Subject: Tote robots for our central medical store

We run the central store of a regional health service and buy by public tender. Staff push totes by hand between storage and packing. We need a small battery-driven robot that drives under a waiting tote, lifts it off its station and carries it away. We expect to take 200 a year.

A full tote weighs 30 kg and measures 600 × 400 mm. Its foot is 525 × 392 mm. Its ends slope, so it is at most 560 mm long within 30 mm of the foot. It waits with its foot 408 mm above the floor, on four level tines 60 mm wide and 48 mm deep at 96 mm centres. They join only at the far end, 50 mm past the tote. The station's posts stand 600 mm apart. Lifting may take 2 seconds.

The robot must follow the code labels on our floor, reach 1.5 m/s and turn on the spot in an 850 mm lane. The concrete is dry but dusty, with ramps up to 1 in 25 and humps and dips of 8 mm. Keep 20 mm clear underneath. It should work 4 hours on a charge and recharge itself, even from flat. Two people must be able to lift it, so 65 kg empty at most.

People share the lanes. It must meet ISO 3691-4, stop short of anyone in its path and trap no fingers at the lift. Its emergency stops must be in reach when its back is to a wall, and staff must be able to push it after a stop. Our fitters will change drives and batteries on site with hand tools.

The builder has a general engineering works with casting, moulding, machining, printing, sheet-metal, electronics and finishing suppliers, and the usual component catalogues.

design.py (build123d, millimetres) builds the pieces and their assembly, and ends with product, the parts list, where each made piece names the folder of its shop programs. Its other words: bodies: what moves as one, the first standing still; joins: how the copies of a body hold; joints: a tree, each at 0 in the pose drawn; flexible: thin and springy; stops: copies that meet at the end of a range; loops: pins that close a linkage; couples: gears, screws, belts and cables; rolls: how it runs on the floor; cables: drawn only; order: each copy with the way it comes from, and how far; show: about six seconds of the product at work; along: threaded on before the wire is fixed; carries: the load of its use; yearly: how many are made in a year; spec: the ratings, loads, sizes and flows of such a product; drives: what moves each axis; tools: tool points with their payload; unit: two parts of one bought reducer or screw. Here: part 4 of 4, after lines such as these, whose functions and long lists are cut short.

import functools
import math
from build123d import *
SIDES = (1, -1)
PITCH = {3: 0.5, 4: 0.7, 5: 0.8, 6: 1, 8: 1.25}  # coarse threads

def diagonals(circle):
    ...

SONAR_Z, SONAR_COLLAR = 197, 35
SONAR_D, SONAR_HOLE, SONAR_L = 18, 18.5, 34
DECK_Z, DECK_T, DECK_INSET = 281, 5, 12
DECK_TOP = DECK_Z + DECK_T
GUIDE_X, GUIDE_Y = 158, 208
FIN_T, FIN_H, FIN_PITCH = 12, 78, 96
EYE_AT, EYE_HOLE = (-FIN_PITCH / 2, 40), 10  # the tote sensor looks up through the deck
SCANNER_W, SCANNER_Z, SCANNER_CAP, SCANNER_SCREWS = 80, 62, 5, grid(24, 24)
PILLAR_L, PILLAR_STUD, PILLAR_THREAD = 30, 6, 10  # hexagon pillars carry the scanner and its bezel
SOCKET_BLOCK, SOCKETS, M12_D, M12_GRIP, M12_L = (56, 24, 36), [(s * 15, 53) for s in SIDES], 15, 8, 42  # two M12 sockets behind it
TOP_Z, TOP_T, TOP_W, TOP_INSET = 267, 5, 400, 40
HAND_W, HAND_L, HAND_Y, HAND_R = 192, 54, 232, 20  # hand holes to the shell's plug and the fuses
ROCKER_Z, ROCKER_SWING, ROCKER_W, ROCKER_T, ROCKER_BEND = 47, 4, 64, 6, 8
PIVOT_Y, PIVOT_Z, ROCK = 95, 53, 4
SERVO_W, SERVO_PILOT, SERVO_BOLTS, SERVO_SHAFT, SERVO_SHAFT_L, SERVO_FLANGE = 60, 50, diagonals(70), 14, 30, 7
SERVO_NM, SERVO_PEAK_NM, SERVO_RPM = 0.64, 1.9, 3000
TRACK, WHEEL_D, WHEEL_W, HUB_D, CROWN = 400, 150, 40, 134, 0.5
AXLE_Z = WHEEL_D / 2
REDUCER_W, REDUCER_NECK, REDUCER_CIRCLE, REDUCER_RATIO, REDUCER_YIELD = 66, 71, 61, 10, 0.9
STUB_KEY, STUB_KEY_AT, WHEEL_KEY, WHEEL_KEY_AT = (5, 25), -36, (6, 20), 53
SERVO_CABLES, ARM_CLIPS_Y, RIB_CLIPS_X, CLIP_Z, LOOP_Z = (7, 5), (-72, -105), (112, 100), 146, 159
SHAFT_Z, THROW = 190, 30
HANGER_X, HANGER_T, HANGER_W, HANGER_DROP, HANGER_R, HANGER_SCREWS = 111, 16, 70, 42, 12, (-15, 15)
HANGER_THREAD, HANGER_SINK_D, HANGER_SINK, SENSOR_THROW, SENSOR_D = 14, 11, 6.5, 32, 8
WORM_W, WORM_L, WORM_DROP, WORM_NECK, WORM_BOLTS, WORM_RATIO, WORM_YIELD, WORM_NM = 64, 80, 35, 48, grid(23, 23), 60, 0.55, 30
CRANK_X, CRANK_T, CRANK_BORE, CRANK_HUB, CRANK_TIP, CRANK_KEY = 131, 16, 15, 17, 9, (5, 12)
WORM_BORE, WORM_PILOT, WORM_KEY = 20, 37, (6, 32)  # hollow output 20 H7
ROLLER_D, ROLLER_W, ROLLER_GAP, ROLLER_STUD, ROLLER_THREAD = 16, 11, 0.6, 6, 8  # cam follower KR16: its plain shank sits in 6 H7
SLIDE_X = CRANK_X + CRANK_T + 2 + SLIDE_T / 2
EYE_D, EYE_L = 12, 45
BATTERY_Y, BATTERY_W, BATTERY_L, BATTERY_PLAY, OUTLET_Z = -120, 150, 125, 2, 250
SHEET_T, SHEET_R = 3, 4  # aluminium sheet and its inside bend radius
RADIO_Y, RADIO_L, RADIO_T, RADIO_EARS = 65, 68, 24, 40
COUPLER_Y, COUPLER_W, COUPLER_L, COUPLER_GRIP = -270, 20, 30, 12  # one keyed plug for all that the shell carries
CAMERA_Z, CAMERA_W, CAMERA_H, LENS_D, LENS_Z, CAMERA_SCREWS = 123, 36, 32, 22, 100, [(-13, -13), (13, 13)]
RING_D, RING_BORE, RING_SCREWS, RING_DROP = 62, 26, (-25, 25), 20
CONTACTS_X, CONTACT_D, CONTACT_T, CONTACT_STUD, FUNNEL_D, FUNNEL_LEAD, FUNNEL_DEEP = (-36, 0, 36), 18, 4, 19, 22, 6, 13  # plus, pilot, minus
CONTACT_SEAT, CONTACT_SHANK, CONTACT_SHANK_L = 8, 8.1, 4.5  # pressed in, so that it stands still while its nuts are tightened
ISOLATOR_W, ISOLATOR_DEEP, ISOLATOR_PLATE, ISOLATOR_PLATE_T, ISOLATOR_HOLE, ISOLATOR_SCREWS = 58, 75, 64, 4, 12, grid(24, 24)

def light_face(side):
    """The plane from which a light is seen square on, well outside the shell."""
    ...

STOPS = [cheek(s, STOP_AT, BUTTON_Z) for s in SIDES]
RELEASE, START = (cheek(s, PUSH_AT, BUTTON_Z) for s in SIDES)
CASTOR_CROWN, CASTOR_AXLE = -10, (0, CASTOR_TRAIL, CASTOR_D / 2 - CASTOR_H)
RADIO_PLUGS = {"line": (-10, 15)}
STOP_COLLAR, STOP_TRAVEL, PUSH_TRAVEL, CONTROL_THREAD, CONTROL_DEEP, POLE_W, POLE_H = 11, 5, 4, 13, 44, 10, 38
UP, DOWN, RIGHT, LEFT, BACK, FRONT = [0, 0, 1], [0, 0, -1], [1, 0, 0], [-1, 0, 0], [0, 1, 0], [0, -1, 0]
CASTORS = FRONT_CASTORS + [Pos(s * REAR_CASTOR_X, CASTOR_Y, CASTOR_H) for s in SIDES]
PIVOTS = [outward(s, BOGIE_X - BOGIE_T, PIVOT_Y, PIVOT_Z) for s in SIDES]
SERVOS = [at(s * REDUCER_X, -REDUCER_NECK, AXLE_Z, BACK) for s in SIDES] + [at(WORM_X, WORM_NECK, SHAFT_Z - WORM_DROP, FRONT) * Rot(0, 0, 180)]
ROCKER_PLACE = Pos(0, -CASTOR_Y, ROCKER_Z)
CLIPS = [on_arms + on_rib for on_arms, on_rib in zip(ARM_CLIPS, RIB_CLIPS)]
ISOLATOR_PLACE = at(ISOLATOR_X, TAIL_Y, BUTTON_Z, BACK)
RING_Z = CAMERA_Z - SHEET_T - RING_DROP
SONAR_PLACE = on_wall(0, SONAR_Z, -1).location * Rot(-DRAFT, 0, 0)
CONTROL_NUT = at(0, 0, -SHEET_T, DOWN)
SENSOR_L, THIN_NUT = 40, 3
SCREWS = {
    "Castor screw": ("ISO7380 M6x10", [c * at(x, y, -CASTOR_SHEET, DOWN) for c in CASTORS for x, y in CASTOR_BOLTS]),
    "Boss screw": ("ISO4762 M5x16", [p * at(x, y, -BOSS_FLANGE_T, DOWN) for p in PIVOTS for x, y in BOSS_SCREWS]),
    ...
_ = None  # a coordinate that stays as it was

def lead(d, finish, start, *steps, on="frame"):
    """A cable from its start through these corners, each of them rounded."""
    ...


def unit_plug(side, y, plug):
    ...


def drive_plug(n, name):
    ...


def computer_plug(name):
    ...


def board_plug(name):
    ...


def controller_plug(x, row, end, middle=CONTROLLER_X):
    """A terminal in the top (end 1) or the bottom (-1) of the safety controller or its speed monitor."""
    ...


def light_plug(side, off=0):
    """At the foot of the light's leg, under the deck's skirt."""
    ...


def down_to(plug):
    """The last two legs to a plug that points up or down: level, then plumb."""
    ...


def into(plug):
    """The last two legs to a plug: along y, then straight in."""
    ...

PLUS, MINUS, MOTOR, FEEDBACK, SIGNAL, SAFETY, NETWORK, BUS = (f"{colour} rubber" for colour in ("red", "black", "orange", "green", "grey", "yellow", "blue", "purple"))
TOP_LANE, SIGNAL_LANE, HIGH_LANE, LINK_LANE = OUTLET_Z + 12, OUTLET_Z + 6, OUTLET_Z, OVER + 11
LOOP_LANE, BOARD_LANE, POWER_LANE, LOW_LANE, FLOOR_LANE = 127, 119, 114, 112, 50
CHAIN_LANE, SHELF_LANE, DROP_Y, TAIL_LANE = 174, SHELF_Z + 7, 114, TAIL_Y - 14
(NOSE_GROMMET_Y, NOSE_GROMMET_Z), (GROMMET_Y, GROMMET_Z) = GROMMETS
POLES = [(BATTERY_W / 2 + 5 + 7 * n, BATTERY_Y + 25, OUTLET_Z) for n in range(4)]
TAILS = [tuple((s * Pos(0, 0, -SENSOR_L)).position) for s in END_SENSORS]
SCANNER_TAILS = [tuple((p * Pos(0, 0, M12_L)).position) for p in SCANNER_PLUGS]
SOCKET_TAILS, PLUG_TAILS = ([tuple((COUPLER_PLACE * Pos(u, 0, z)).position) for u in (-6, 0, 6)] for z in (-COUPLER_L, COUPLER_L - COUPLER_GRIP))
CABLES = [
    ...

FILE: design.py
    lead(4, SIGNAL, board_plug("relay"), (_, DROP_Y, _), (_, _, BOARD_LANE), *down_to(controller_plug(15, 1, -1))),
    *[lead(d, SIGNAL, board_plug(name), (_, DROP_Y, _), (_, _, HIGH_LANE), (_, -225, _), (_, *tail[1:]), tail)
      for name, d, tail in zip(("left light", "sonar", "right light"), (3, 4, 3), SOCKET_TAILS)],
    lead(3, SIGNAL, board_plug("lift high"), (_, 100, _), (_, 60, TAILS[0][2]), *into(TAILS[0])),
    lead(3, SIGNAL, board_plug("lift low"), *into(TAILS[1])),
    lead(4, SIGNAL, board_plug("tote"), *into((*EYE_AT, DECK_Z - 3 - EYE_L))),
    lead(3, SIGNAL, board_plug("ring"), (_, 100, _), (0, 60, RING_Z - 4), (_, RING_D / 2, _)),
    # The shell's own leads, from its plug to both lights and the sonar
    lead(3, SIGNAL, PLUG_TAILS[0], *down_to(light_plug(1, 33)), light_plug(1)),
    lead(4, SIGNAL, PLUG_TAILS[1], (50, _, _), (_, _, SONAR_Z - 1), (0, _, _), tuple((SONAR_PLACE * Pos(0, 0, -SONAR_L)).position)),
    lead(3, SIGNAL, PLUG_TAILS[2], (40, _, _), (_, _, 222), *down_to(light_plug(-1, 45)), light_plug(-1)),
    # CAN bus
    lead(4, BUS, board_plug("computer"), (_, DROP_Y, _), (_, GROMMET_Y - 8, GROMMET_Z), (computer_plug("bus")[0], _, _), (_, _, SHELF_LANE), *into(computer_plug("bus"))),
    lead(4, BUS, board_plug("drives"), (_, DROP_Y, _), (_, GROMMET_Y, GROMMET_Z - 2), (drive_plug(2, "in")[0], _, _), (_, drive_plug(2, "in")[1], CHAIN_LANE), drive_plug(2, "in")),
    *[lead(4, BUS, drive_plug(n + 1, "out"), (_, _, CHAIN_LANE), *into(drive_plug(n, "in"))) for n in range(2)],
    lead(4, BUS, drive_plug(0, "out"), (_, _, CHAIN_LANE), (_, -184, _), (_, _, HIGH_LANE), (POLES[2][0], _, _), (_, BATTERY_Y - 25, _)),
    # Ethernet
    lead(5, NETWORK, (0, CAMERA_W / 2 + 10, CAMERA_Z + CAMERA_H / 2), (_, 50, _), (-66, _, _), (_, 90, GROMMET_Z + 2), (_, GROMMET_Y + 8, _), (computer_plug("camera")[0], _, _),
         (_, _, SHELF_LANE), *into(computer_plug("camera"))),
    lead(5, NETWORK, controller_plug(-15, 1, -1), (_, _, LOW_LANE + 1), (computer_plug("safety")[0], _, _), (_, _, SHELF_LANE), *into(computer_plug("safety"))),
    lead(5, NETWORK, SCANNER_TAILS[1], (_, _, 160), (-95, _, _), (-130, NOSE_GROMMET_Y, NOSE_GROMMET_Z), (computer_plug("scanner")[0], _, _), *into(computer_plug("scanner"))),
    lead(5, NETWORK, computer_plug("radio"), (_, _, 174), *into(unit_plug(-1, RADIO_Y, RADIO_PLUGS["line"]))),
]


# ---- Product

def copies(name, *numbers):
    return [f"{name}-{n}" for n in numbers]


def uses(use, part=0, parts=1):
    """The screws of one use, or those of one of its equal parts."""
    count = len(SCREWS[use][1]) // parts
    return copies(use, *range(part * count + 1, (part + 1) * count + 1))


def made(name, material, finish, **more):
    return {name: {"folder": name.lower().replace(" ", "_"), "material": material, "finish": finish, **more}}


def unit(bought, **parts):
    """The pieces of something bought: each with its material, finish, grams and threads."""
    return {name.replace("_", " "): dict(zip(("material", "finish", "grams", "threads"), facts), bought=bought) for name, facts in parts.items()}


def thread(d, start, end, male=False, pitch=None):
    return {"male": male, "d": d, "pitch": pitch or PITCH[d], "from": list(start), "to": list(end)}


def servo_threads(y, neck):
    return [thread(5, (-neck, y + v, u), (10 - neck, y + v, u)) for u, v in SERVO_BOLTS]


def panel_control(name, bought, cap, colour, grams):
    return unit(bought, **{f"{name}_body": ("pa6", "black plastic", 14, [thread(22, (0, 0, -CONTROL_THREAD), (0, 0, -0.5), True, 1.5)]),
                           f"{name}_{cap}": ("pa6", colour, grams),
                           f"{name}_nut": ("pa6", "grey plastic", 4, [thread(22, (0, 0, 0), (0, 0, 6), False, 1.5)]),
                           f"{name}_contacts": ("pa6", "grey plastic", 28)})


def put(*names, way=UP, travel=None, path=None):
    names = [n for group in names for n in ([group] if isinstance(group, str) else group)]
    return {"put": names, **({"path": path} if path else {"from": list(way), "travel": travel} if travel else {})}


def group(name, *steps):
    return {"group": name, "steps": list(steps)}


def castor(n):
    return [put(f"Castor plate-{n}", f"Castor fork-{n}", f"Castor wheel-{n}", way=DOWN, travel=100), put(uses("Castor screw", n - 1, 4), way=DOWN, travel=100)]


def bearing(n, name="Bearing"):
    return [f"{name} inner ring-{n}", f"{name} outer ring-{n}"]


def servo(n, way):
    return [put([f"Servo {part}-{n}" for part in ("stator", "rotor", "brake", "encoder")], way=way, travel=40), put(uses("Servo screw", n - 1, 3), way=way, travel=110)]


def bogie_steps(hand, n, side):
    """A bogie is built on the bench, and goes in and out from below."""
    out, inward = [side, 0, 0], [-side, 0, 0]
    return [
        group(f"axle {n}", put(f"Wheel axle-{n}"), put(bearing(2 * n - 1), way=out, travel=70), put(f"Axle spacer-{2 * n - 1}", way=out, travel=60),
              put(f"Outer spacer-{n}", way=out, travel=60), put(bearing(2 * n), way=out, travel=50), put(f"Axle key-{n}", travel=10)),
        group(f"housing {n}", put(f"Bearing housing-{n}"), put(f"@axle {n}", way=inward, travel=80), put(f"Bore circlip-{n}", way=inward, travel=65)),
        group(f"wheel {n}", put(f"Wheel hub-{n}"), {"put": [f"Tread-{n}"], "in_place": "poured"}),
        group(f"bogie {n}", put(f"{hand.title()} bogie-1"), put(f"Pivot boss-{n}", way=inward, travel=20), put(uses("Boss screw", n - 1, 2), way=inward, travel=70),
              put(f"Pivot bush-{2 * n - 1}", way=out, travel=15), put(f"Pivot bush-{2 * n}", way=inward, travel=15), put(f"@housing {n}", way=out, travel=70),
              put([f"Reducer {part}-{n}" for part in ("case", "input", "output")], way=inward, travel=60), put(uses("Housing screw", n - 1, 2), way=out, travel=70), *servo(n, FRONT),
              put(f"Cable arm-{n}", way=inward, travel=10), put(uses("Arm screw", n - 1, 2), way=inward, travel=20),
              put(f"Axle spacer-{2 * n}", way=out, travel=50), put(f"Wheel key-{n}", travel=20), put(f"@wheel {n}", way=out, travel=75),
              put(f"Wheel washer-{n}", way=out, travel=20), put(f"Wheel screw-{n}", way=out, travel=30), *castor(2 + n)),
        put(f"@bogie {n}", way=DOWN, travel=150)]


def lift_side(n, side):
    out = [side, 0, 0]
    return [put(bearing(n, "Lift bearing"), way=out, travel=40), put(f"Shaft circlip-{n}", way=out, travel=30), put(f"@hanger {n}", way=out, travel=45),
            *([put(uses("Gearbox screw"), way=out, travel=50)] if side > 0 else []), put(f"Crank key-{n}", travel=10),
            put(f"Crank-{n}", way=out, travel=25), put(f"Set screw-{n}", travel=15), put(f"Roller stud-{n}", f"Roller-{n}", way=out, travel=20)]


def carriage(n, side):
    return [put(f"Roller track-{n}", way=[side, 0, 0], travel=20), put(f"Carriage bar-{n}", way=DOWN, travel=30), put(uses("Track screw", n - 1, 2), way=DOWN, travel=30),
            put(copies("Guide shaft", 2 * n - 1, 2 * n), travel=145), put(uses("Shaft screw", n - 1, 2), way=DOWN, travel=30)]


def axis_of(place):
    return [round(v, 6) for v in Plane(place).z_dir]


def control_steps(name, cap, n, place):
    out, inward = axis_of(place), axis_of(place * CONTROL_NUT)
    return [put(f"{name} body-{n}", f"{name} {cap}-{n}", way=out, travel=20), put(f"{name} nut-{n}", way=inward, travel=20), put(f"{name} contacts-{n}", way=inward, travel=8)]


def clips(*numbers):
    """The P-clips with these numbers, of both sizes, and their screws."""
    return copies("Large clip", *numbers) + copies("Small clip", *numbers), copies("Clip screw", *numbers, *[n + len(CLIPS[0]) for n in numbers])


def button(name, place, travel):
    return {"name": name, "type": "slide", "on": "frame", "moves": name, "at": list(place.position), "axis": axis_of(place * CONTROL_NUT), "range": [0, travel]}


def hinge(name, on, place, axis, **more):
    return {"name": name, "type": "hinge", "on": on, "moves": name, "at": list(place), "axis": axis, **more}


def wheel_body(n):
    return [f"{name}-{n}" for name in ("Wheel axle", "Axle key", "Wheel key", "Wheel hub", "Tread", "Wheel washer", "Wheel screw", "Reducer output")] + \
        copies("Axle spacer", 2 * n - 1, 2 * n) + copies("Bearing inner ring", 2 * n - 1, 2 * n)


def bogie_body(hand, n):
    return [f"{hand.title()} bogie-1", f"Castor plate-{2 + n}", *copies("Pivot bush", 2 * n - 1, 2 * n), *copies("Bearing outer ring", 2 * n - 1, 2 * n),
            *[f"{name}-{n}" for name in ("Pivot boss", "Bearing housing", "Bore circlip", "Outer spacer", "Reducer case", "Servo stator", "Servo brake", "Servo encoder", "Cable arm")],
            *clips(n)[0], *clips(n)[1], *uses("Arm screw", n - 1, 2),
            *uses("Boss screw", n - 1, 2), *uses("Housing screw", n - 1, 2), *uses("Servo screw", n - 1, 3), *uses("Castor screw", n + 1, 4)]


def servo_drive(joint, n, ratio, share, limit=math.inf):
    """limit: the torque at which the drive's current limit is set, to spare the gearbox."""
    return {"joint": joint, "by": [f"Servo stator-{n}", f"Servo rotor-{n}"], "rated": round(SERVO_NM * ratio * share, 1),
            "peak": round(min(SERVO_PEAK_NM * ratio * share, limit)), "speed": SERVO_RPM * 6 / ratio, "brake": True}


STEEL, STRONG_STEEL, PLATE, SHEET = "mild steel S235", "structural steel S355", "aluminium 6061-T6", "aluminium 5052-H32"
FRAME_PAINT, COMB = "black paint", "#232426 plastic"
CONTROLS = (("Stop button", "head", 1, STOPS[0]), ("Stop button", "head", 2, STOPS[1]), ("Start button", "cap", 1, START), ("Brake release", "cap", 1, RELEASE))
HANDS = (("right", 1, 1), ("left", 2, -1))
WALLS, RIBS = ["Right wall-1", "Left wall-1"], ["Cross rib-1", "Nose rib-1"]
RAIL_DEVICES = ["Speed monitor-1", "Safety controller-1", "Control fuse-1", "Fuse holder-1", "Charge fuse-1", "Regulator-1", "Converter-1", "Distribution block-1"]
FINS_AND_GUIDES = ["Middle fin-1", *copies("Inner fin", 1, 2), *copies("Outer fin", 1, 2)], copies("Side guide", 1, 2, 3, 4)

CLINCHED = [(copies("Frame nut", 1, 2, 3, 7, 8, 9, 10), WALLS[0]), (copies("Frame nut", 4, 5, 6, 11, 12, 13, 14), WALLS[1]), (copies("Frame nut", 15, 16), "Cross rib-1"),
            (copies("Tray nut", *range(1, 7)), "Drive tray-1"), (copies("Tray nut", *range(7, 11)), "Control tray-1"),
            (copies("Rail nut", 1, 2) + copies("Tongue nut", 1, 2) + copies("Board standoff", 1, 2, 3, 4), "Power panel-1"),
            (copies("Tail nut", 1, 2, 3, 4) + copies("Cheek nut", 1, 2), "Tail panel-1")]

product = {
    "name": "Tote-carrying warehouse robot with a lifting comb deck",
    "yearly": 200,
    "pieces": {
        **made("Floor plate", STEEL, FRAME_PAINT), **made("Right wall", STEEL, FRAME_PAINT), **made("Left wall", STEEL, FRAME_PAINT),
        **made("Cross rib", STEEL, FRAME_PAINT), **made("Nose rib", STEEL, FRAME_PAINT), **made("Rocker cradle", STEEL, FRAME_PAINT),
        **made("Rocker hub", STEEL, FRAME_PAINT), **made("Rocker arm", STEEL, FRAME_PAINT), **made("Rocker pin", "stainless steel 303", "stainless steel"), **made("Cable arm", STEEL, "zinc steel"),

        **made("Right bogie", SHEET, "aluminium"), **made("Left bogie", SHEET, "aluminium"), **made("Pivot boss", PLATE, "aluminium"),
        **made("Pivot shaft", "stainless steel 303", "stainless steel"), **made("Pivot tube", PLATE, "aluminium"), **made("Shaft keeper", STEEL, "zinc steel"),
        **made("Bearing housing", PLATE, "aluminium"), **made("Wheel axle", "steel C45", "blackened steel"),
        **made("Axle spacer", "stainless steel 303", "stainless steel"), **made("Outer spacer", PLATE, "aluminium"), **made("Wheel hub", PLATE, "aluminium"), **made("Tread", "TPU", "dark grey plastic"),
        **made("Top plate", PLATE, "aluminium", threads=[thread(EYE_D, (*EYE_AT, 0), (*EYE_AT, -TOP_T), pitch=1)]), **made("Lift shaft", "steel C45", "blackened steel"),
        **made("Bearing hanger", PLATE, "aluminium", threads=[thread(SENSOR_D, (0, s * SENSOR_THROW, 0), (0, s * SENSOR_THROW, HANGER_T), pitch=1) for s in SIDES]),
        **made("Crank", "steel C45", "blackened steel"), **made("Roller track", "steel C45", "blackened steel"), **made("Carriage bar", PLATE, "aluminium"),
        **made("Guide shaft", "hardened shaft steel", "ground steel"),
        **made("Battery box", "galvanised steel DX51D", "zinc steel"), **made("Battery pad", "foam", "black rubber"), **made("Battery retainer", SHEET, "aluminium"),
        **made("Drive tray", SHEET, "aluminium"), **made("Control tray", SHEET, "aluminium"), **made("Power panel", SHEET, "aluminium"), **made("Camera bracket", SHEET, "aluminium"),
        **made("Interface board", "FR4", "green plastic"), **made("Ring light", "FR4", "white plastic"),
        **made("Charging block", "acetal (POM)", "black plastic"), **made("Scanner bezel", "ASA", "black plastic"),
        **made("Charging contact", "brass C360", "nickel", threads=[thread(6, (0, 0, CONTACT_SHANK_L + 1.5), (0, 0, CONTACT_STUD), True)]),
        **made("Bezel roof", "ABS", "black plastic"), **made("Tail panel", SHEET, "#33373d paint"), **made("Bay roof", "ABS", "black plastic"), **made("Shell foot", "ABS", "black plastic"),
        **made("Bumper strip", STRONG_STEEL, FRAME_PAINT), **made("Bumper tab", STEEL, FRAME_PAINT), **made("Tail strip", STRONG_STEEL, FRAME_PAINT),
        **made("Shell", "ABS", "#33373d paint"), **made("Right diffuser", "resin", "#b5dcff plastic"), **made("Left diffuser", "resin", "#b5dcff plastic"),
        **made("Deck plate", SHEET, "#3b3c3f paint"), **made("Deck skirt", SHEET, "#3b3c3f paint"), **made("Middle fin", "acetal (POM)", COMB), **made("Inner fin", "acetal (POM)", COMB),
        **made("Outer fin", "acetal (POM)", COMB), **made("Side guide", "acetal (POM)", COMB),
        **unit("brushless servo motor 24 V 200 W, 0.64 N m, 3000 rpm, 60 flange, with spring-applied brake and sine-cosine safety encoder, PL d",
               Servo_stator=("aluminium", "black paint", 700), Servo_rotor=("steel", "bright steel", 230), Servo_brake=("steel", "dark grey paint", 310), Servo_encoder=("pa6", "black plastic", 60)),
        **unit("right-angle planetary reducer 10:1, size 60, 16 hollow output, 20 N m, sealed and greased for life",
               Reducer_case=("aluminium", "aluminium", 1150, servo_threads(0, REDUCER_NECK) + [thread(5, (x, y, s * REDUCER_W / 2), (x, y, s * (REDUCER_W / 2 - 12))) for s in SIDES for x, y in diagonals(REDUCER_CIRCLE)]),
               Reducer_input=("steel", "bright steel", 150), Reducer_output=("steel", "bright steel", 300)),
        **unit("worm gearbox 60:1, 35 centres, 20 hollow output, 30 N m, self-locking",
               Worm_case=("aluminium", "#2a5ba8 paint", 1000, servo_threads(-WORM_DROP, WORM_NECK) + [thread(6, (x, y, -WORM_W / 2), (x, y, 13 - WORM_W / 2)) for x, y in WORM_BOLTS]),
               Worm=("steel", "bright steel", 200), Worm_wheel=("bronze", "bronze", 400)),
        **unit("swivel castor, top plate 60 x 60, 65 x 22 polyurethane, 90 high, 50 kg",
               Castor_plate=("zinc steel", "zinc steel", 95), Castor_fork=("zinc steel", "zinc steel", 150), Castor_wheel=("rubber", "grey", 85)),
        **unit("cam follower KR16, needle roller 16 x 11 on an M6 stud",
               Roller_stud=("bearing steel", "blackened steel", 8, [thread(ROLLER_STUD, (0, 0, -CRANK_T), (0, 0, ROLLER_THREAD - CRANK_T), True)]), Roller=("bearing steel", "ground steel", 11)),
        **unit("linear ball bush 16 x 28 x 70, long, flanged, with wipers, 1230 N", Ball_bush=("bearing steel", "ground steel", 190)),
        **unit("flanged plain bush 16 x 18 x 12, flange 24, plastic", Pivot_bush=("filled pa6 with solid lubricant", "dark grey plastic", 1.22)),
        **unit("flanged plain bush 10 x 12 x 15, flange 18, plastic", Rocker_bush=("filled pa6 with solid lubricant", "dark grey plastic", 0.96)),
        **{name: {"bought": f"nylon P-clip {d} mm, 10 wide, M4, black", "material": "pa6", "finish": "black plastic", "grams": grams, "flexible": True}
           for name, d, grams in zip(("Large clip", "Small clip"), SERVO_CABLES, (0.7, 0.6))},
        **{name: {"bought": bought, "material": "spring steel", "finish": "blackened spring steel", "grams": grams, "flexible": True} for name, bought, grams in (
            ("Shaft circlip", "shaft circlip DIN 471 17 x 1, groove 16.2 x 1.1", 0.82),
            ("Bore circlip", "bore circlip DIN 472 42 x 1.75, groove 44.5 x 1.85", 5.4))},
        **{name: {"bought": f"parallel key DIN6885 A {w} x {w} x {length}, steel C45", "material": "steel C45", "finish": "bright steel", "grams": round(w * w * length * 0.0073, 1)}
           for name, (w, length) in (("Axle key", STUB_KEY), ("Wheel key", WHEEL_KEY), ("Worm key", WORM_KEY), ("Crank key", CRANK_KEY))},
        **unit("heavy washer DIN 6340 M8, 8.4 x 23 x 4, hardened", Wheel_washer=("steel", "blackened steel", 11)),
        **unit("heavy washer DIN 7349 M5, 15 x 2, zinc steel", Shell_washer=("steel", "zinc steel", 2.4)),
        **{name: {"bought": "steel hexagon pillar M4 x 30, male and female", "material": "steel", "finish": "zinc steel", "grams": 9.6,
                  "threads": [thread(4, (0, 0, 0), (0, 0, PILLAR_THREAD)), thread(4, (0, 0, PILLAR_L), (0, 0, PILLAR_L + PILLAR_STUD), True)]} for name in ("Scanner pillar", "Bezel pillar")},
        "Grommet": {"bought": "rubber grommet for a 40 mm hole, 40 x 32, 3 mm panel", "material": "rubber", "finish": "black rubber", "grams": 7, "flexible": True},
        **unit("grommet strip for 3 mm sheet, 50 long, adhesive", Grommet_strip=("rubber", "black rubber", 2)),
        **unit("brass hexagon pillar M3 x 20, tapped through", Ring_standoff=("brass", "brass", 3.5, [thread(3, (0, 0, 0), (0, 0, RING_DROP))])),
        **unit("self-adhesive cable tie base 20 x 20 with a 4.8 tie", Cable_holder=("pa6", "white plastic", 2)),
        **unit("static strap 20 x 2, conductive rubber with a copper core", Static_strap=("rubber", "black rubber", 5)),
        **unit("ring terminal M6 for 6 mm2, tinned copper", Ring_terminal=("copper", "tin", 3)),
        **unit("lithium iron phosphate battery 25.6 V 25 Ah, 60 A, with CAN management board, protection, thermistor, precharge, a charging port that the pilot wakes and switches, and fused 2 A reserve output",
               Battery=("steel", "#1f4f8f paint", 6200)),
        **unit("keyed battery plug 60 A, two load, two charging and six signal poles", Battery_plug=("pc", "red plastic", 70)),
        **unit("keyed eight-pole plug and socket, 5 A, with adhesive mount", Shell_socket=("pa6", "grey plastic", 12), Shell_plug=("pa6", "grey plastic", 10)),
        **unit("servo amplifier 18 to 60 V, 12 A, 36 A peak, CANopen, with safe torque off, safe stop, safely limited speed and direction, encoder output, safe brake output and brake release input",
               Servo_drive=("aluminium", "black paint", 250)),
        **unit("fanless computer 12 V 15 W with CAN, four powered Ethernet ports and an inertial sensor", Computer=("aluminium", "dark grey paint", 400)),
        **unit("Wi-Fi client 3 W, powered over Ethernet, with two antennas", Radio=("aluminium", "light grey paint", 140), Antenna=("abs", "black plastic", 10)),
        **unit("top-hat rail EN 60715 35 x 7.5, 266 long", Rail=("zinc steel", "zinc steel", 90)),
        **unit("DC converter 24 V to 12 V 5 A 60 W, short-circuit proof, rail clip", Converter=("pc", "dark grey plastic", 215)),
        **unit("DC converter 9 to 36 V in, regulated 24 V 1.25 A 30 W out, short-circuit proof, rail clip", Regulator=("pc", "dark grey plastic", 120)),
        **unit("safety controller 24 V 5 W, PL e, 20 safe inputs, 4 two-channel outputs, signal relay, Ethernet, plug-in terminals, 45 x 100 x 115, rail clip", Safety_controller=("pc", "yellow plastic", 290)),
        **unit("speed and direction monitor for the safety controller's side bus, 24 V 2.5 W, PL e, two sine-cosine inputs, 22.5 x 100 x 115, rail clip", Speed_monitor=("pc", "yellow plastic", 130)),
        **unit("fuse holder with 40 A fuse 14 x 51, rail clip", Fuse_holder=("pc", "white plastic", 100)),
        **unit("fuse terminal with 4 A fuse 5 x 20, rail clip", Control_fuse=("pa6", "grey plastic", 18)),
        **unit("fuse holder with 25 A fuse 10 x 38, rail clip", Charge_fuse=("pc", "white plastic", 60)),
        **unit("two-pole distribution block 80 A with three 20 A blade fuses, rail clip", Distribution_block=("pc", "blue plastic", 110)),
        **unit("floor code camera 3 W with lens, powered over Ethernet", Floor_camera=("aluminium", "black paint", 110, [thread(3, (x, y, 0), (x, y, 7)) for x, y in CAMERA_SCREWS])),
        **unit("safety laser scanner 24 V 6 W, type 3, PL d, 3 m protective field, switched field sets, two safety outputs, ranges over Ethernet",
               Scanner=("pc", "#111214 plastic", 500, [thread(4, (x, y, 0), (x, y, PILLAR_STUD + 2)) for x, y in SCANNER_SCREWS] +
                        [thread(12, (x, y, SOCKET_BLOCK[2]), (x, y, SOCKET_BLOCK[2] + M12_GRIP), True, 1) for x, y in SOCKETS])),
        **unit("keyed M12 plug, straight, moulded on its cable", Scanner_plug=("pa6", "black plastic", 14, [thread(12, (0, 0, 0), (0, 0, M12_GRIP + 1), pitch=1)])),
        **unit("ultrasonic sensor M18 with a 35 collar, 12 V 0.5 W, with nut", Sonar=("pbt", "#25272b plastic", 25, [thread(SONAR_D, (0, 0, -SONAR_L), (0, 0, -0.5), True, 1)]),
               Sonar_nut=("pbt", "black plastic", 1, [thread(SONAR_D, (0, 0, 0), (0, 0, 4), False, 1)])),
        **unit("inductive sensor M8 x 1, 12 V 0.1 W, PNP, 2 mm", End_sensor=("brass", "nickel", 14, [thread(SENSOR_D, (0, 0, -SENSOR_L), (0, 0, 0), True, 1)])),
        **unit("photoelectric sensor M12 x 1, 12 V 0.3 W, PNP, diffuse, laser spot, 250 mm", Tote_sensor=("brass", "nickel", 22, [thread(EYE_D, (0, 0, -EYE_L), (0, 0, 0), True, 1)])),
        **unit("rubber safety edge 26 x 20, four-wire switching strip with end caps", Safety_edge=("rubber", "#2b2e33 rubber", 210)),
        **unit("rubber safety edge 26 x 20, 540 long, four-wire switching strip with end caps", Tail_edge=("rubber", "#2b2e33 rubber", 205)),
        **unit("flexible LED strip 12 V 3 W, blue-white, right-hand L", Right_LED_strip=("pet", "white plastic", 8)),
        **unit("flexible LED strip 12 V 3 W, blue-white, left-hand L", Left_LED_strip=("pet", "white plastic", 8)),
        **panel_control("Stop_button", "emergency stop button 22 mm, 30 mm head, twist release, 3 NC with mounting monitor, low collar", "head", "red plastic", 9),
        **panel_control("Start_button", "push button 22 mm, momentary, 1 NO, 24 V", "cap", "green plastic", 1),
        **panel_control("Brake_release", "push button 22 mm, momentary, flush, 24 V 3 A, 1 NO and 1 NC", "cap", "black plastic", 1),
        **unit("rotary cam isolator switch 63 A DC, 64 front plate, four screws on 48, terminals for 16 mm2",
               Isolator_body=("pa6", "grey plastic", 250, [thread(4, (x, y, -SHEET_T), (x, y, -SHEET_T - 12)) for x, y in ISOLATOR_SCREWS]),
               Isolator_spindle=("steel", "zinc steel", 30), Isolator_plate=("pa6", "yellow plastic", 18), Isolator_knob=("pa6", "red plastic", 20)),
        "Bearing inner ring": {"bought": "BEARING 6004"}, "Bearing outer ring": {"bought": "BEARING 6004"},
        "Lift bearing inner ring": {"bought": "BEARING 6003"}, "Lift bearing outer ring": {"bought": "BEARING 6003"},
        "Dowel": {"bought": "ISO2338 6x12"}, "Buffer": {"bought": "FOOT 20x7"}, "Board standoff": {"bought": "STANDOFF M3x10"},
        "End sensor nut": {"bought": "ISO4035 M8x1"}, "Tote sensor nut": {"bought": "ISO4035 M12x1"}, "Contact nut": {"bought": "ISO4032 M6"},
        "Stud nut": {"bought": "ISO4035 M6"}, "Cheek nut": {"bought": "CLINCH M5"}, "Tail nut": {"bought": "CLINCH M5"}, "Roof screw": {"bought": "TAPPING 2.9x9.5"},
        "Frame nut": {"bought": "CLINCH M5"}, "Tongue nut": {"bought": "CLINCH M5"}, "Tray nut": {"bought": "CLINCH M4"}, "Rail nut": {"bought": "CLINCH M4"},
        **{use: {"bought": name} for use, (name, _) in SCREWS.items()},
    },
    "bodies": {
        "frame": ["Floor plate-1"],
        "rocker": ["Rocker hub-1", *[f"{name}-{n}" for name in ("Rocker arm", "Rocker bush", "Castor plate") for n in (1, 2)], *uses("Castor screw", 0, 2)],
        **{f"{hand} bogie": bogie_body(hand, n) for hand, n, _ in HANDS},
        **{f"{hand} wheel": wheel_body(n) for hand, n, _ in HANDS},
        **{f"{hand} rotor": [f"Servo rotor-{n}", f"Reducer input-{n}"] for hand, n, _ in HANDS},
        "lift rotor": ["Servo rotor-3", "Worm-1"],
        "lift": ["Lift shaft-1", "Worm wheel-1", "Worm key-1", *copies("Lift bearing inner ring", 1, 2),
                 *[f"{name}-{n}" for name in ("Shaft circlip", "Crank key", "Crank", "Set screw", "Roller stud") for n in (1, 2)]],
        **{f"{hand} roller": [f"Roller-{n}"] for hand, n, _ in HANDS},
        "deck": ["Deck plate-1", *copies("Deck skirt", 1, 2), *FINS_AND_GUIDES[0], *FINS_AND_GUIDES[1], *copies("Guide shaft", 1, 2, 3, 4), *copies("Carriage bar", 1, 2), *copies("Roller track", 1, 2),
                 *uses("Comb screw"), *uses("Deck screw"), *uses("Shaft screw"), *uses("Track screw")],
        **{f"swivel {n}": [f"Castor fork-{n}"] for n in (1, 2, 3, 4)},
        **{f"castor {n}": [f"Castor wheel-{n}"] for n in (1, 2, 3, 4)},
        **{f"{hand} stop": [f"Stop button head-{n}"] for hand, n, _ in HANDS},
        "start": ["Start button cap-1"],
        "brake release": ["Brake release cap-1"],
        "isolator": ["Isolator spindle-1", "Isolator knob-1"],
    },
    "joins": [
        *[["Floor plate-1", other, "weld"] for other in (*WALLS, *RIBS, "Rocker cradle-1", "Tail strip-1")],  # MIG fillets
        *[[rib, wall, "weld"] for rib in RIBS for wall in WALLS],
        ["Rocker cradle-1", "Nose rib-1", "weld"], *[["Rocker hub-1", arm, "weld"] for arm in copies("Rocker arm", 1, 2)],
        *[[bush, "Rocker hub-1", "press"] for bush in copies("Rocker bush", 1, 2)],
        *[["Bumper strip-1", tab, "weld"] for tab in copies("Bumper tab", 1, 2, 3, 4)],
        *[["Deck plate-1", skirt, "weld"] for skirt in copies("Deck skirt", 1, 2)],  # TIG stitches on the inside
        ["Safety edge-1", "Bumper strip-1", "glue"], ["Tail edge-1", "Tail strip-1", "glue"],
        *[[f"Pivot bush-{n}", f"Pivot boss-{(n + 1) // 2}", "press"] for n in (1, 2, 3, 4)],
        *[[contact, "Charging block-1", "press"] for contact in copies("Charging contact", 1, 2, 3)],
        *[[f"Dowel-{n}", f"Bearing hanger-{(n + 1) // 2}", "press"] for n in (1, 2, 3, 4)],
        *[[f"Bearing inner ring-{n}", f"Wheel axle-{(n + 1) // 2}", "press"] for n in (1, 2, 3, 4)],
        *[[f"Bearing outer ring-{n}", f"Bearing housing-{(n + 1) // 2}", "press"] for n in (1, 2, 3, 4)],
        *[[f"Lift bearing inner ring-{n}", "Lift shaft-1", "press"] for n in (1, 2)],
        *[[f"Tread-{n}", f"Wheel hub-{n}", "overmould"] for n in (1, 2)],
        *[[nut, host, "press"] for nuts, host in CLINCHED for nut in nuts],  # they are clinched: the sheet flows into their groove
        *[[device, "Rail-1", "snap"] for device in RAIL_DEVICES],
        *[[f"{name} contacts-{n}", f"{name} body-{n}", "snap"] for name, _, n, _ in CONTROLS],
        *[[stuck, "Top plate-1", "glue"] for stuck in (*copies("Buffer", 1, 2, 3, 4), *copies("Cable holder", 1, 2, 3, 4), "Shell socket-1")],
        *[[f"{hand} diffuser-1", other, "glue"] for hand in ("Right", "Left") for other in ("Shell-1", f"{hand} LED strip-1")],
        *[[f"Cable holder-{n}", host, "glue"] for n, host in enumerate(("Scanner bezel-1", *RIBS), 5)], ["Battery pad-1", "Battery box-1", "glue"],
        *[[f"Grommet strip-{n}", wall, "glue"] for n, wall in enumerate(WALLS, 1)],
        *[[stuck, "Shell-1", "glue"] for stuck in (*copies("Shell foot", 1, 2, 3, 4), "Bay roof-1")],
        ["Isolator knob-1", "Isolator spindle-1", "press"],
        ["Battery plug-1", "Battery-1", "press"], ["Shell plug-1", "Shell socket-1", "press"],  # they latch in their sockets
    ],
    "joints": [
        hinge("rocker", "frame", ROCKER_PLACE.position, BACK, range=[-ROCKER_SWING, ROCKER_SWING]),
        *[hinge(f"{hand} bogie", "frame", PIVOTS[n - 1].position, RIGHT, range=[-ROCK, ROCK]) for hand, n, _ in HANDS],
        *[hinge(f"{hand} wheel", f"{hand} bogie", (side * TRACK / 2, 0, AXLE_Z), RIGHT) for hand, _, side in HANDS],
        *[hinge(f"{hand} rotor", f"{hand} bogie", SERVOS[n - 1].position, BACK) for hand, n, _ in HANDS],
        hinge("lift", "frame", (0, 0, SHAFT_Z), LEFT, range=[0, 180]),  # nothing meets at its ends: the two end sensors stop it at the dead centres
        hinge("lift rotor", "frame", SERVOS[2].position, BACK),
        *[hinge(f"{hand} roller", "lift", (side * SLIDE_X, 0, SHAFT_Z - THROW), RIGHT) for hand, _, side in HANDS],
        {"name": "deck", "type": "slide", "on": "frame", "moves": "deck", "at": [GUIDE_X, GUIDE_Y, TOP_Z], "axis": UP, "range": [0, 2 * THROW]},
        *[hinge(f"swivel {n}", on, CASTORS[n - 1].position, UP) for n, on in enumerate(("rocker", "rocker", "right bogie", "left bogie"), 1)],
        *[hinge(f"castor {n}", f"swivel {n}", place.position + Vector(CASTOR_AXLE), RIGHT) for n, place in enumerate(CASTORS, 1)],
        *[button(f"{hand} stop", STOPS[n - 1], STOP_TRAVEL) for hand, n, _ in HANDS], button("start", START, PUSH_TRAVEL), button("brake release", RELEASE, PUSH_TRAVEL),
        hinge("isolator", "frame", ISOLATOR_PLACE.position, BACK, range=[0, 90]),
    ],
    "stops": [{"joint": f"{hand} bogie", "at": end, "between": pair} for hand, n, _ in HANDS
              for end, pair in ((-ROCK, [f"Bearing housing-{n}", WALLS[n - 1]]), (ROCK, [f"{hand.title()} bogie-1", "Cross rib-1"]))] +
             [{"joint": "rocker", "at": side * ROCKER_SWING, "between": [f"Rocker arm-{n}", "Rocker cradle-1"]} for _, n, side in HANDS],
    "loops": [{"between": ["deck", "right roller"], "type": "slot", "at": [SLIDE_X, 0, SHAFT_Z - THROW], "axis": RIGHT, "along": BACK}],  # the left roller lifts alike in its own slot
    "couples": [*[{"follows": f"{hand} rotor", "drive": f"{hand} wheel", "ratio": REDUCER_RATIO, "between": [f"Reducer input-{n}", f"Reducer output-{n}"], "unit": True} for hand, n, _ in HANDS],
                {"follows": "lift rotor", "drive": "lift", "ratio": WORM_RATIO, "between": ["Worm-1", "Worm wheel-1"], "unit": True}],
    "rolls": {"along": FRONT, "wheels": [*[[f"{hand} wheel", f"Tread-{n}"] for hand, n, _ in HANDS], *[[f"castor {n}", f"Castor wheel-{n}"] for n in (1, 2, 3, 4)]]},
    "drives": [*[servo_drive(f"{hand} wheel", n, REDUCER_RATIO, REDUCER_YIELD) for hand, n, _ in HANDS], servo_drive("lift", 3, WORM_RATIO, WORM_YIELD, WORM_NM)],
    "tools": [{"on": "Middle fin-1", "at": [0, 0, DECK_TOP + FIN_H], "payload_kg": 30}],
    "carries": [{"on": FINS_AND_GUIDES[0], "newtons": 300}],
    # Rails and what they feed:
    #   25.6 V, 40 A    battery > fuse > isolator > distribution block, 20 A a way > three servo drives, 12 A each and 36 A peak in the motor
    #   control, 4 A    distribution block > fuse > regulator and converter
    #   24 V, 1.25 A    regulator > safety controller > speed monitor and safety scanner, 0.6 A, whatever the battery's 20 to 29.2 V
    #   12 V, 5 A       converter > computer (floor camera and radio over Ethernet) and interface board, 1.5 A
    #   charging, 20 A  contacts > 25 A fuse > the battery's port, which its management board closes while the pilot is live; it stops at 95 %
    #   pilot, 0.1 A    the dock's own 24 V > both stop buttons' third contacts > the management board, which wakes and runs on it: a flat or switched-off robot charges without its computer
    #   reserve, 2 A    the battery's own fused output, live with the isolator off and down to the cells' protection > brake release button, only while it is held > both wheel brakes, 0.6 A
    # Each servo: a power cable with the brake's pair, from its drive's motor and brake outputs, and an encoder cable.
    # Interface board: outputs for both LED strips, the ring light and its own buzzer; inputs for the sonar, both end sensors, the tote sensor and the
    #   safety controller's state. CAN runs computer > board > lift drive > right drive > left drive > battery, which reports charge, current and temperature.
    # Stop circuit: both stop buttons, the scanner, both edges and the brake release > safety controller > two channels through all three drives. They brake
    #   into the battery, which stays connected, then take the torque off and close the brakes. Only the start button resets a stop button or an edge.
    # Safe speeds: both wheels' encoders > their drives > speed monitor > safety controller, which so knows speed and direction itself. Of its four two-channel outputs one is the stop,
    #   one selects the drives' limit of 0.1 m/s (the same eight-core chain; the last drive reports back), and two select the scanner's field set (its twelve-core cable):
    #     to 1.5 m/s ahead, 1.7 m (laden, at a friction of 0.24 and the standing wheel loads, it stops in 1.3 m); on ramps, to 1 m/s, still 1.7 m (0.9 m); to 1 m/s on the level, 0.8 m (0.6 m);
    #     to 0.3 m/s, 0.2 m (80 mm); in stations, in reverse and turning on the spot, 0.1 m/s (16 mm, within an edge's depth).
    #   The computer asks for a step over Ethernet; the controller shortens the field only once both wheels are that slow, and stops the robot if either runs faster than its step allows.
    #   While the start button is held, it may creep away from an edge that is pressed; while the brake release is held, it is pushed by hand.
    "cables": CABLES,
    "order": [
        *[group(f"wall {n}", put(WALLS[n - 1]), put(CLINCHED[n - 1][0][:3], way=DOWN, travel=5), put(CLINCHED[n - 1][0][3:], way=[-side, 0, 0], travel=5)) for _, n, side in HANDS],
        group("cage", put("Cross rib-1"), put(CLINCHED[2][0], way=FRONT, travel=5), put("@wall 1", way=RIGHT, travel=10), put("Nose rib-1", way=LEFT, travel=10), put("@wall 2", way=LEFT, travel=10)),
        put("Floor plate-1"), put("@cage", travel=80), put("Rocker cradle-1", travel=40), put("Tail strip-1", way=BACK, travel=10),
        put("Tail edge-1", way=BACK, travel=30), put(copies("Grommet strip", 1, 2), way=BACK, travel=10),
        put(copies("Grommet", 1, 2), way=RIGHT, travel=20), put(copies("Grommet", 3, 4), way=LEFT, travel=20),
        group("rocker", put("Rocker hub-1"), *[put(f"Rocker arm-{n}", way=[side, 0, 0], travel=10) for _, n, side in HANDS],
              *[put(f"Rocker bush-{n}", way=[0, side, 0], travel=20) for _, n, side in HANDS]),
        put("@rocker", travel=130), put("Rocker pin-1", way=FRONT, travel=90), put("Shaft keeper-2", path=[[5, 0, 0], [0, 0, 40]]), put(uses("Keeper screw", 1, 2), way=FRONT, travel=30),
        *castor(1), *castor(2),
        put("Static strap-1", way=DOWN, travel=25), put("Earth screw-1", way=DOWN, travel=25),
        *bogie_steps(*HANDS[0]), *bogie_steps(*HANDS[1]), put("Pivot tube-1", travel=250), put("Pivot shaft-1", way=RIGHT, travel=440),
        put("Shaft keeper-1", path=[[0, 5, 0], [80, 0, 0]]), put(uses("Keeper screw", 0, 2), way=RIGHT, travel=80), put(copies("Cable holder", 6, 7), way=FRONT, travel=10),
        *[put(names, way=way, travel=20) for numbers, way in (((1,), LEFT), ((2,), RIGHT), ((3, 4), FRONT)) for names in clips(*numbers)],
        group("camera", put("Camera bracket-1"), put("Floor camera-1", travel=30), put(uses("Camera screw"), copies("Ring standoff", 1, 2), way=DOWN, travel=30),
              put(uses("Ring screw", 0, 2), travel=40), put("Ring light-1", way=DOWN, travel=20), put(uses("Ring screw", 1, 2), way=DOWN, travel=20)),
        put("@camera", travel=250), put(uses("Bracket screw"), travel=250),
        put("Battery box-1", travel=250), put(uses("Box screw"), travel=250), put("Battery pad-1", travel=250),
        group("bumper", put("Bumper strip-1"), put(copies("Bumper tab", 1, 2, 3, 4), way=BACK, travel=10), put("Safety edge-1", way=FRONT, travel=40)),
        put("@bumper", travel=250), put(uses("Bumper screw"), way=DOWN, travel=20),
        group("scanner", put("Scanner-1"), put(copies("Scanner pillar", 1, 2, 3, 4), way=DOWN, travel=15)),
        put(copies("Bezel pillar", 1, 2, 3, 4), way=FRONT, travel=20), put("@scanner", travel=100), put(uses("Scanner screw"), way=DOWN, travel=20), put(copies("Scanner plug", 1, 2), travel=80),
        put("Scanner bezel-1", travel=100), put(uses("Bezel screw"), way=FRONT, travel=100), put("Bezel roof-1", travel=10), put(copies("Roof screw", 1, 2), travel=15),
        put("Cable holder-5", way=LEFT, travel=10),
        group("port", put("Charging block-1"), put(copies("Charging contact", 1, 2, 3), way=BACK, travel=35),
              *[put(copies(name, 1, 2, 3), way=FRONT, travel=35) for name in ("Stud nut", "Ring terminal", "Contact nut")]),
        group("tail", put("Tail panel-1"), put(copies("Tail nut", 1, 2), copies("Cheek nut", 1, 2), travel=5), put(copies("Tail nut", 3, 4), way=DOWN, travel=5),
              put("@port", way=BACK, travel=20), put(uses("Port screw"), way=FRONT, travel=40), *[step for row in CONTROLS for step in control_steps(*row)],
              put("Isolator body-1", "Isolator spindle-1", way=FRONT, travel=40), put("Isolator plate-1", way=BACK, travel=30), put(uses("Isolator screw"), "Isolator knob-1", way=BACK, travel=40)),
        group("panel", put("Power panel-1"), put(copies("Rail nut", 1, 2), way=FRONT, travel=5), put(copies("Tongue nut", 1, 2), way=DOWN, travel=5),
              put(copies("Board standoff", 1, 2, 3, 4), way=BACK, travel=15), put("Rail-1", way=BACK, travel=10), put(uses("Rail screw"), way=BACK, travel=20),
              put(RAIL_DEVICES[1:], way=BACK, travel=10), put(RAIL_DEVICES[0], way=BACK, travel=10), put("Interface board-1", way=FRONT, travel=20), put(uses("Board screw"), way=FRONT, travel=20)),
        put("@panel", travel=240), put(uses("Panel screw"), way=BACK, travel=180),
        put("@tail", travel=240), put(uses("Tail screw", 0, 2), uses("Cheek screw"), way=DOWN, travel=20),
        group("drive tray", put("Drive tray-1"), put(CLINCHED[3][0], way=LEFT, travel=5), put(copies("Servo drive", 1, 2, 3), way=RIGHT, travel=60), put(uses("Unit screw")[:6], way=RIGHT, travel=60)),
        put("@drive tray", way=RIGHT, travel=80), put(uses("Tray screw", 0, 2), way=RIGHT, travel=80),
        group("control tray", put("Control tray-1"), put(CLINCHED[4][0], way=RIGHT, travel=5), put("Computer-1", way=LEFT, travel=60), put("Radio-1", copies("Antenna", 1, 2), way=LEFT, travel=60), put(uses("Unit screw")[6:], way=LEFT, travel=60)),
        put("@control tray", way=LEFT, travel=80), put(uses("Tray screw", 1, 2), way=LEFT, travel=80),
        *[group(f"hanger {n}", put(f"Bearing hanger-{n}"), put(copies("Dowel", 2 * n - 1, 2 * n), travel=15)) for n in (1, 2)],
        group("lift", put("Lift shaft-1"), put("Worm key-1", travel=10), put("Worm case-1", "Worm-1", "Worm wheel-1", way=RIGHT, travel=105), *lift_side(1, 1), *lift_side(2, -1), *servo(3, BACK),
              put(copies("End sensor", 1, 2), way=RIGHT, travel=25), put(copies("End sensor nut", 1, 2), way=RIGHT, travel=30),
              put("Top plate-1", travel=20), put(uses("Hanger screw"), travel=25), put(copies("Ball bush", 1, 2, 3, 4), travel=70), put(uses("Bush screw"), travel=15),
              *carriage(1, 1), *carriage(2, -1), put("Tote sensor-1", copies("Buffer", 1, 2, 3, 4), travel=45), put("Tote sensor nut-1", way=DOWN, travel=40),
              put(copies("Cable holder", 1, 2, 3, 4), "Shell socket-1", way=DOWN, travel=5)),
        put("@lift", travel=170), put(uses("Top screw"), uses("Tongue screw"), uses("Tail screw", 1, 2), travel=20),
        put("Battery-1", travel=240), put("Battery plug-1", path=[[13, 0, 0], [0, 0, 40]]), put("Battery retainer-1", travel=20), put(uses("Retainer screw"), travel=20),
        group("shell", put("Shell-1"), put(copies("Shell foot", 1, 2, 3, 4), way=DOWN, travel=30), put("Bay roof-1", way=DOWN, travel=180),
              *[put(f"{hand.title()} {part}-1", way=light_face(side).z_dir * way, travel=40) for hand, _, side in HANDS for part, way in (("diffuser", 1), ("LED strip", -1))],
              put("Sonar-1", way=axis_of(SONAR_PLACE), travel=40), put("Sonar nut-1", way=[-v for v in axis_of(SONAR_PLACE)], travel=40)),
        put("@shell", travel=260), put(copies("Shell washer", 1, 2, 3, 4), travel=250), put(uses("Shell screw"), travel=250),
        put("Shell plug-1", path=[[15, 0, 0], [0, -HAND_Y - COUPLER_Y, 0], [0, 0, 40]]),
        group("comb", put("Deck plate-1"), put("Deck skirt-1", way=DOWN, travel=10), put("Deck skirt-2", way=DOWN, travel=80),
              put(FINS_AND_GUIDES[0], travel=20), put(FINS_AND_GUIDES[1], travel=110), put(uses("Comb screw"), way=DOWN, travel=100)),
        put("@comb", travel=90), put(uses("Deck screw"), travel=120),
    ],
    "show": [{"move": {"roll": 600}, "seconds": 1.5}, {"move": {"lift": 180}, "seconds": 1.5}, {"light": True, "seconds": 0.3},
             {"move": {"roll": 0}, "seconds": 1.5}, {"move": {"lift": 0}, "seconds": 1.5}],
    "spec": {"grams": 50000, "volts": 25.6, "watts": 120, "run_hours": 4,
             "work": [{"drive": "lift", "by": "motor", "out": "deck", "travel": 2 * THROW, "newtons": 300, "rated": round(SERVO_NM * WORM_RATIO * WORM_YIELD * 1000)}]},
}
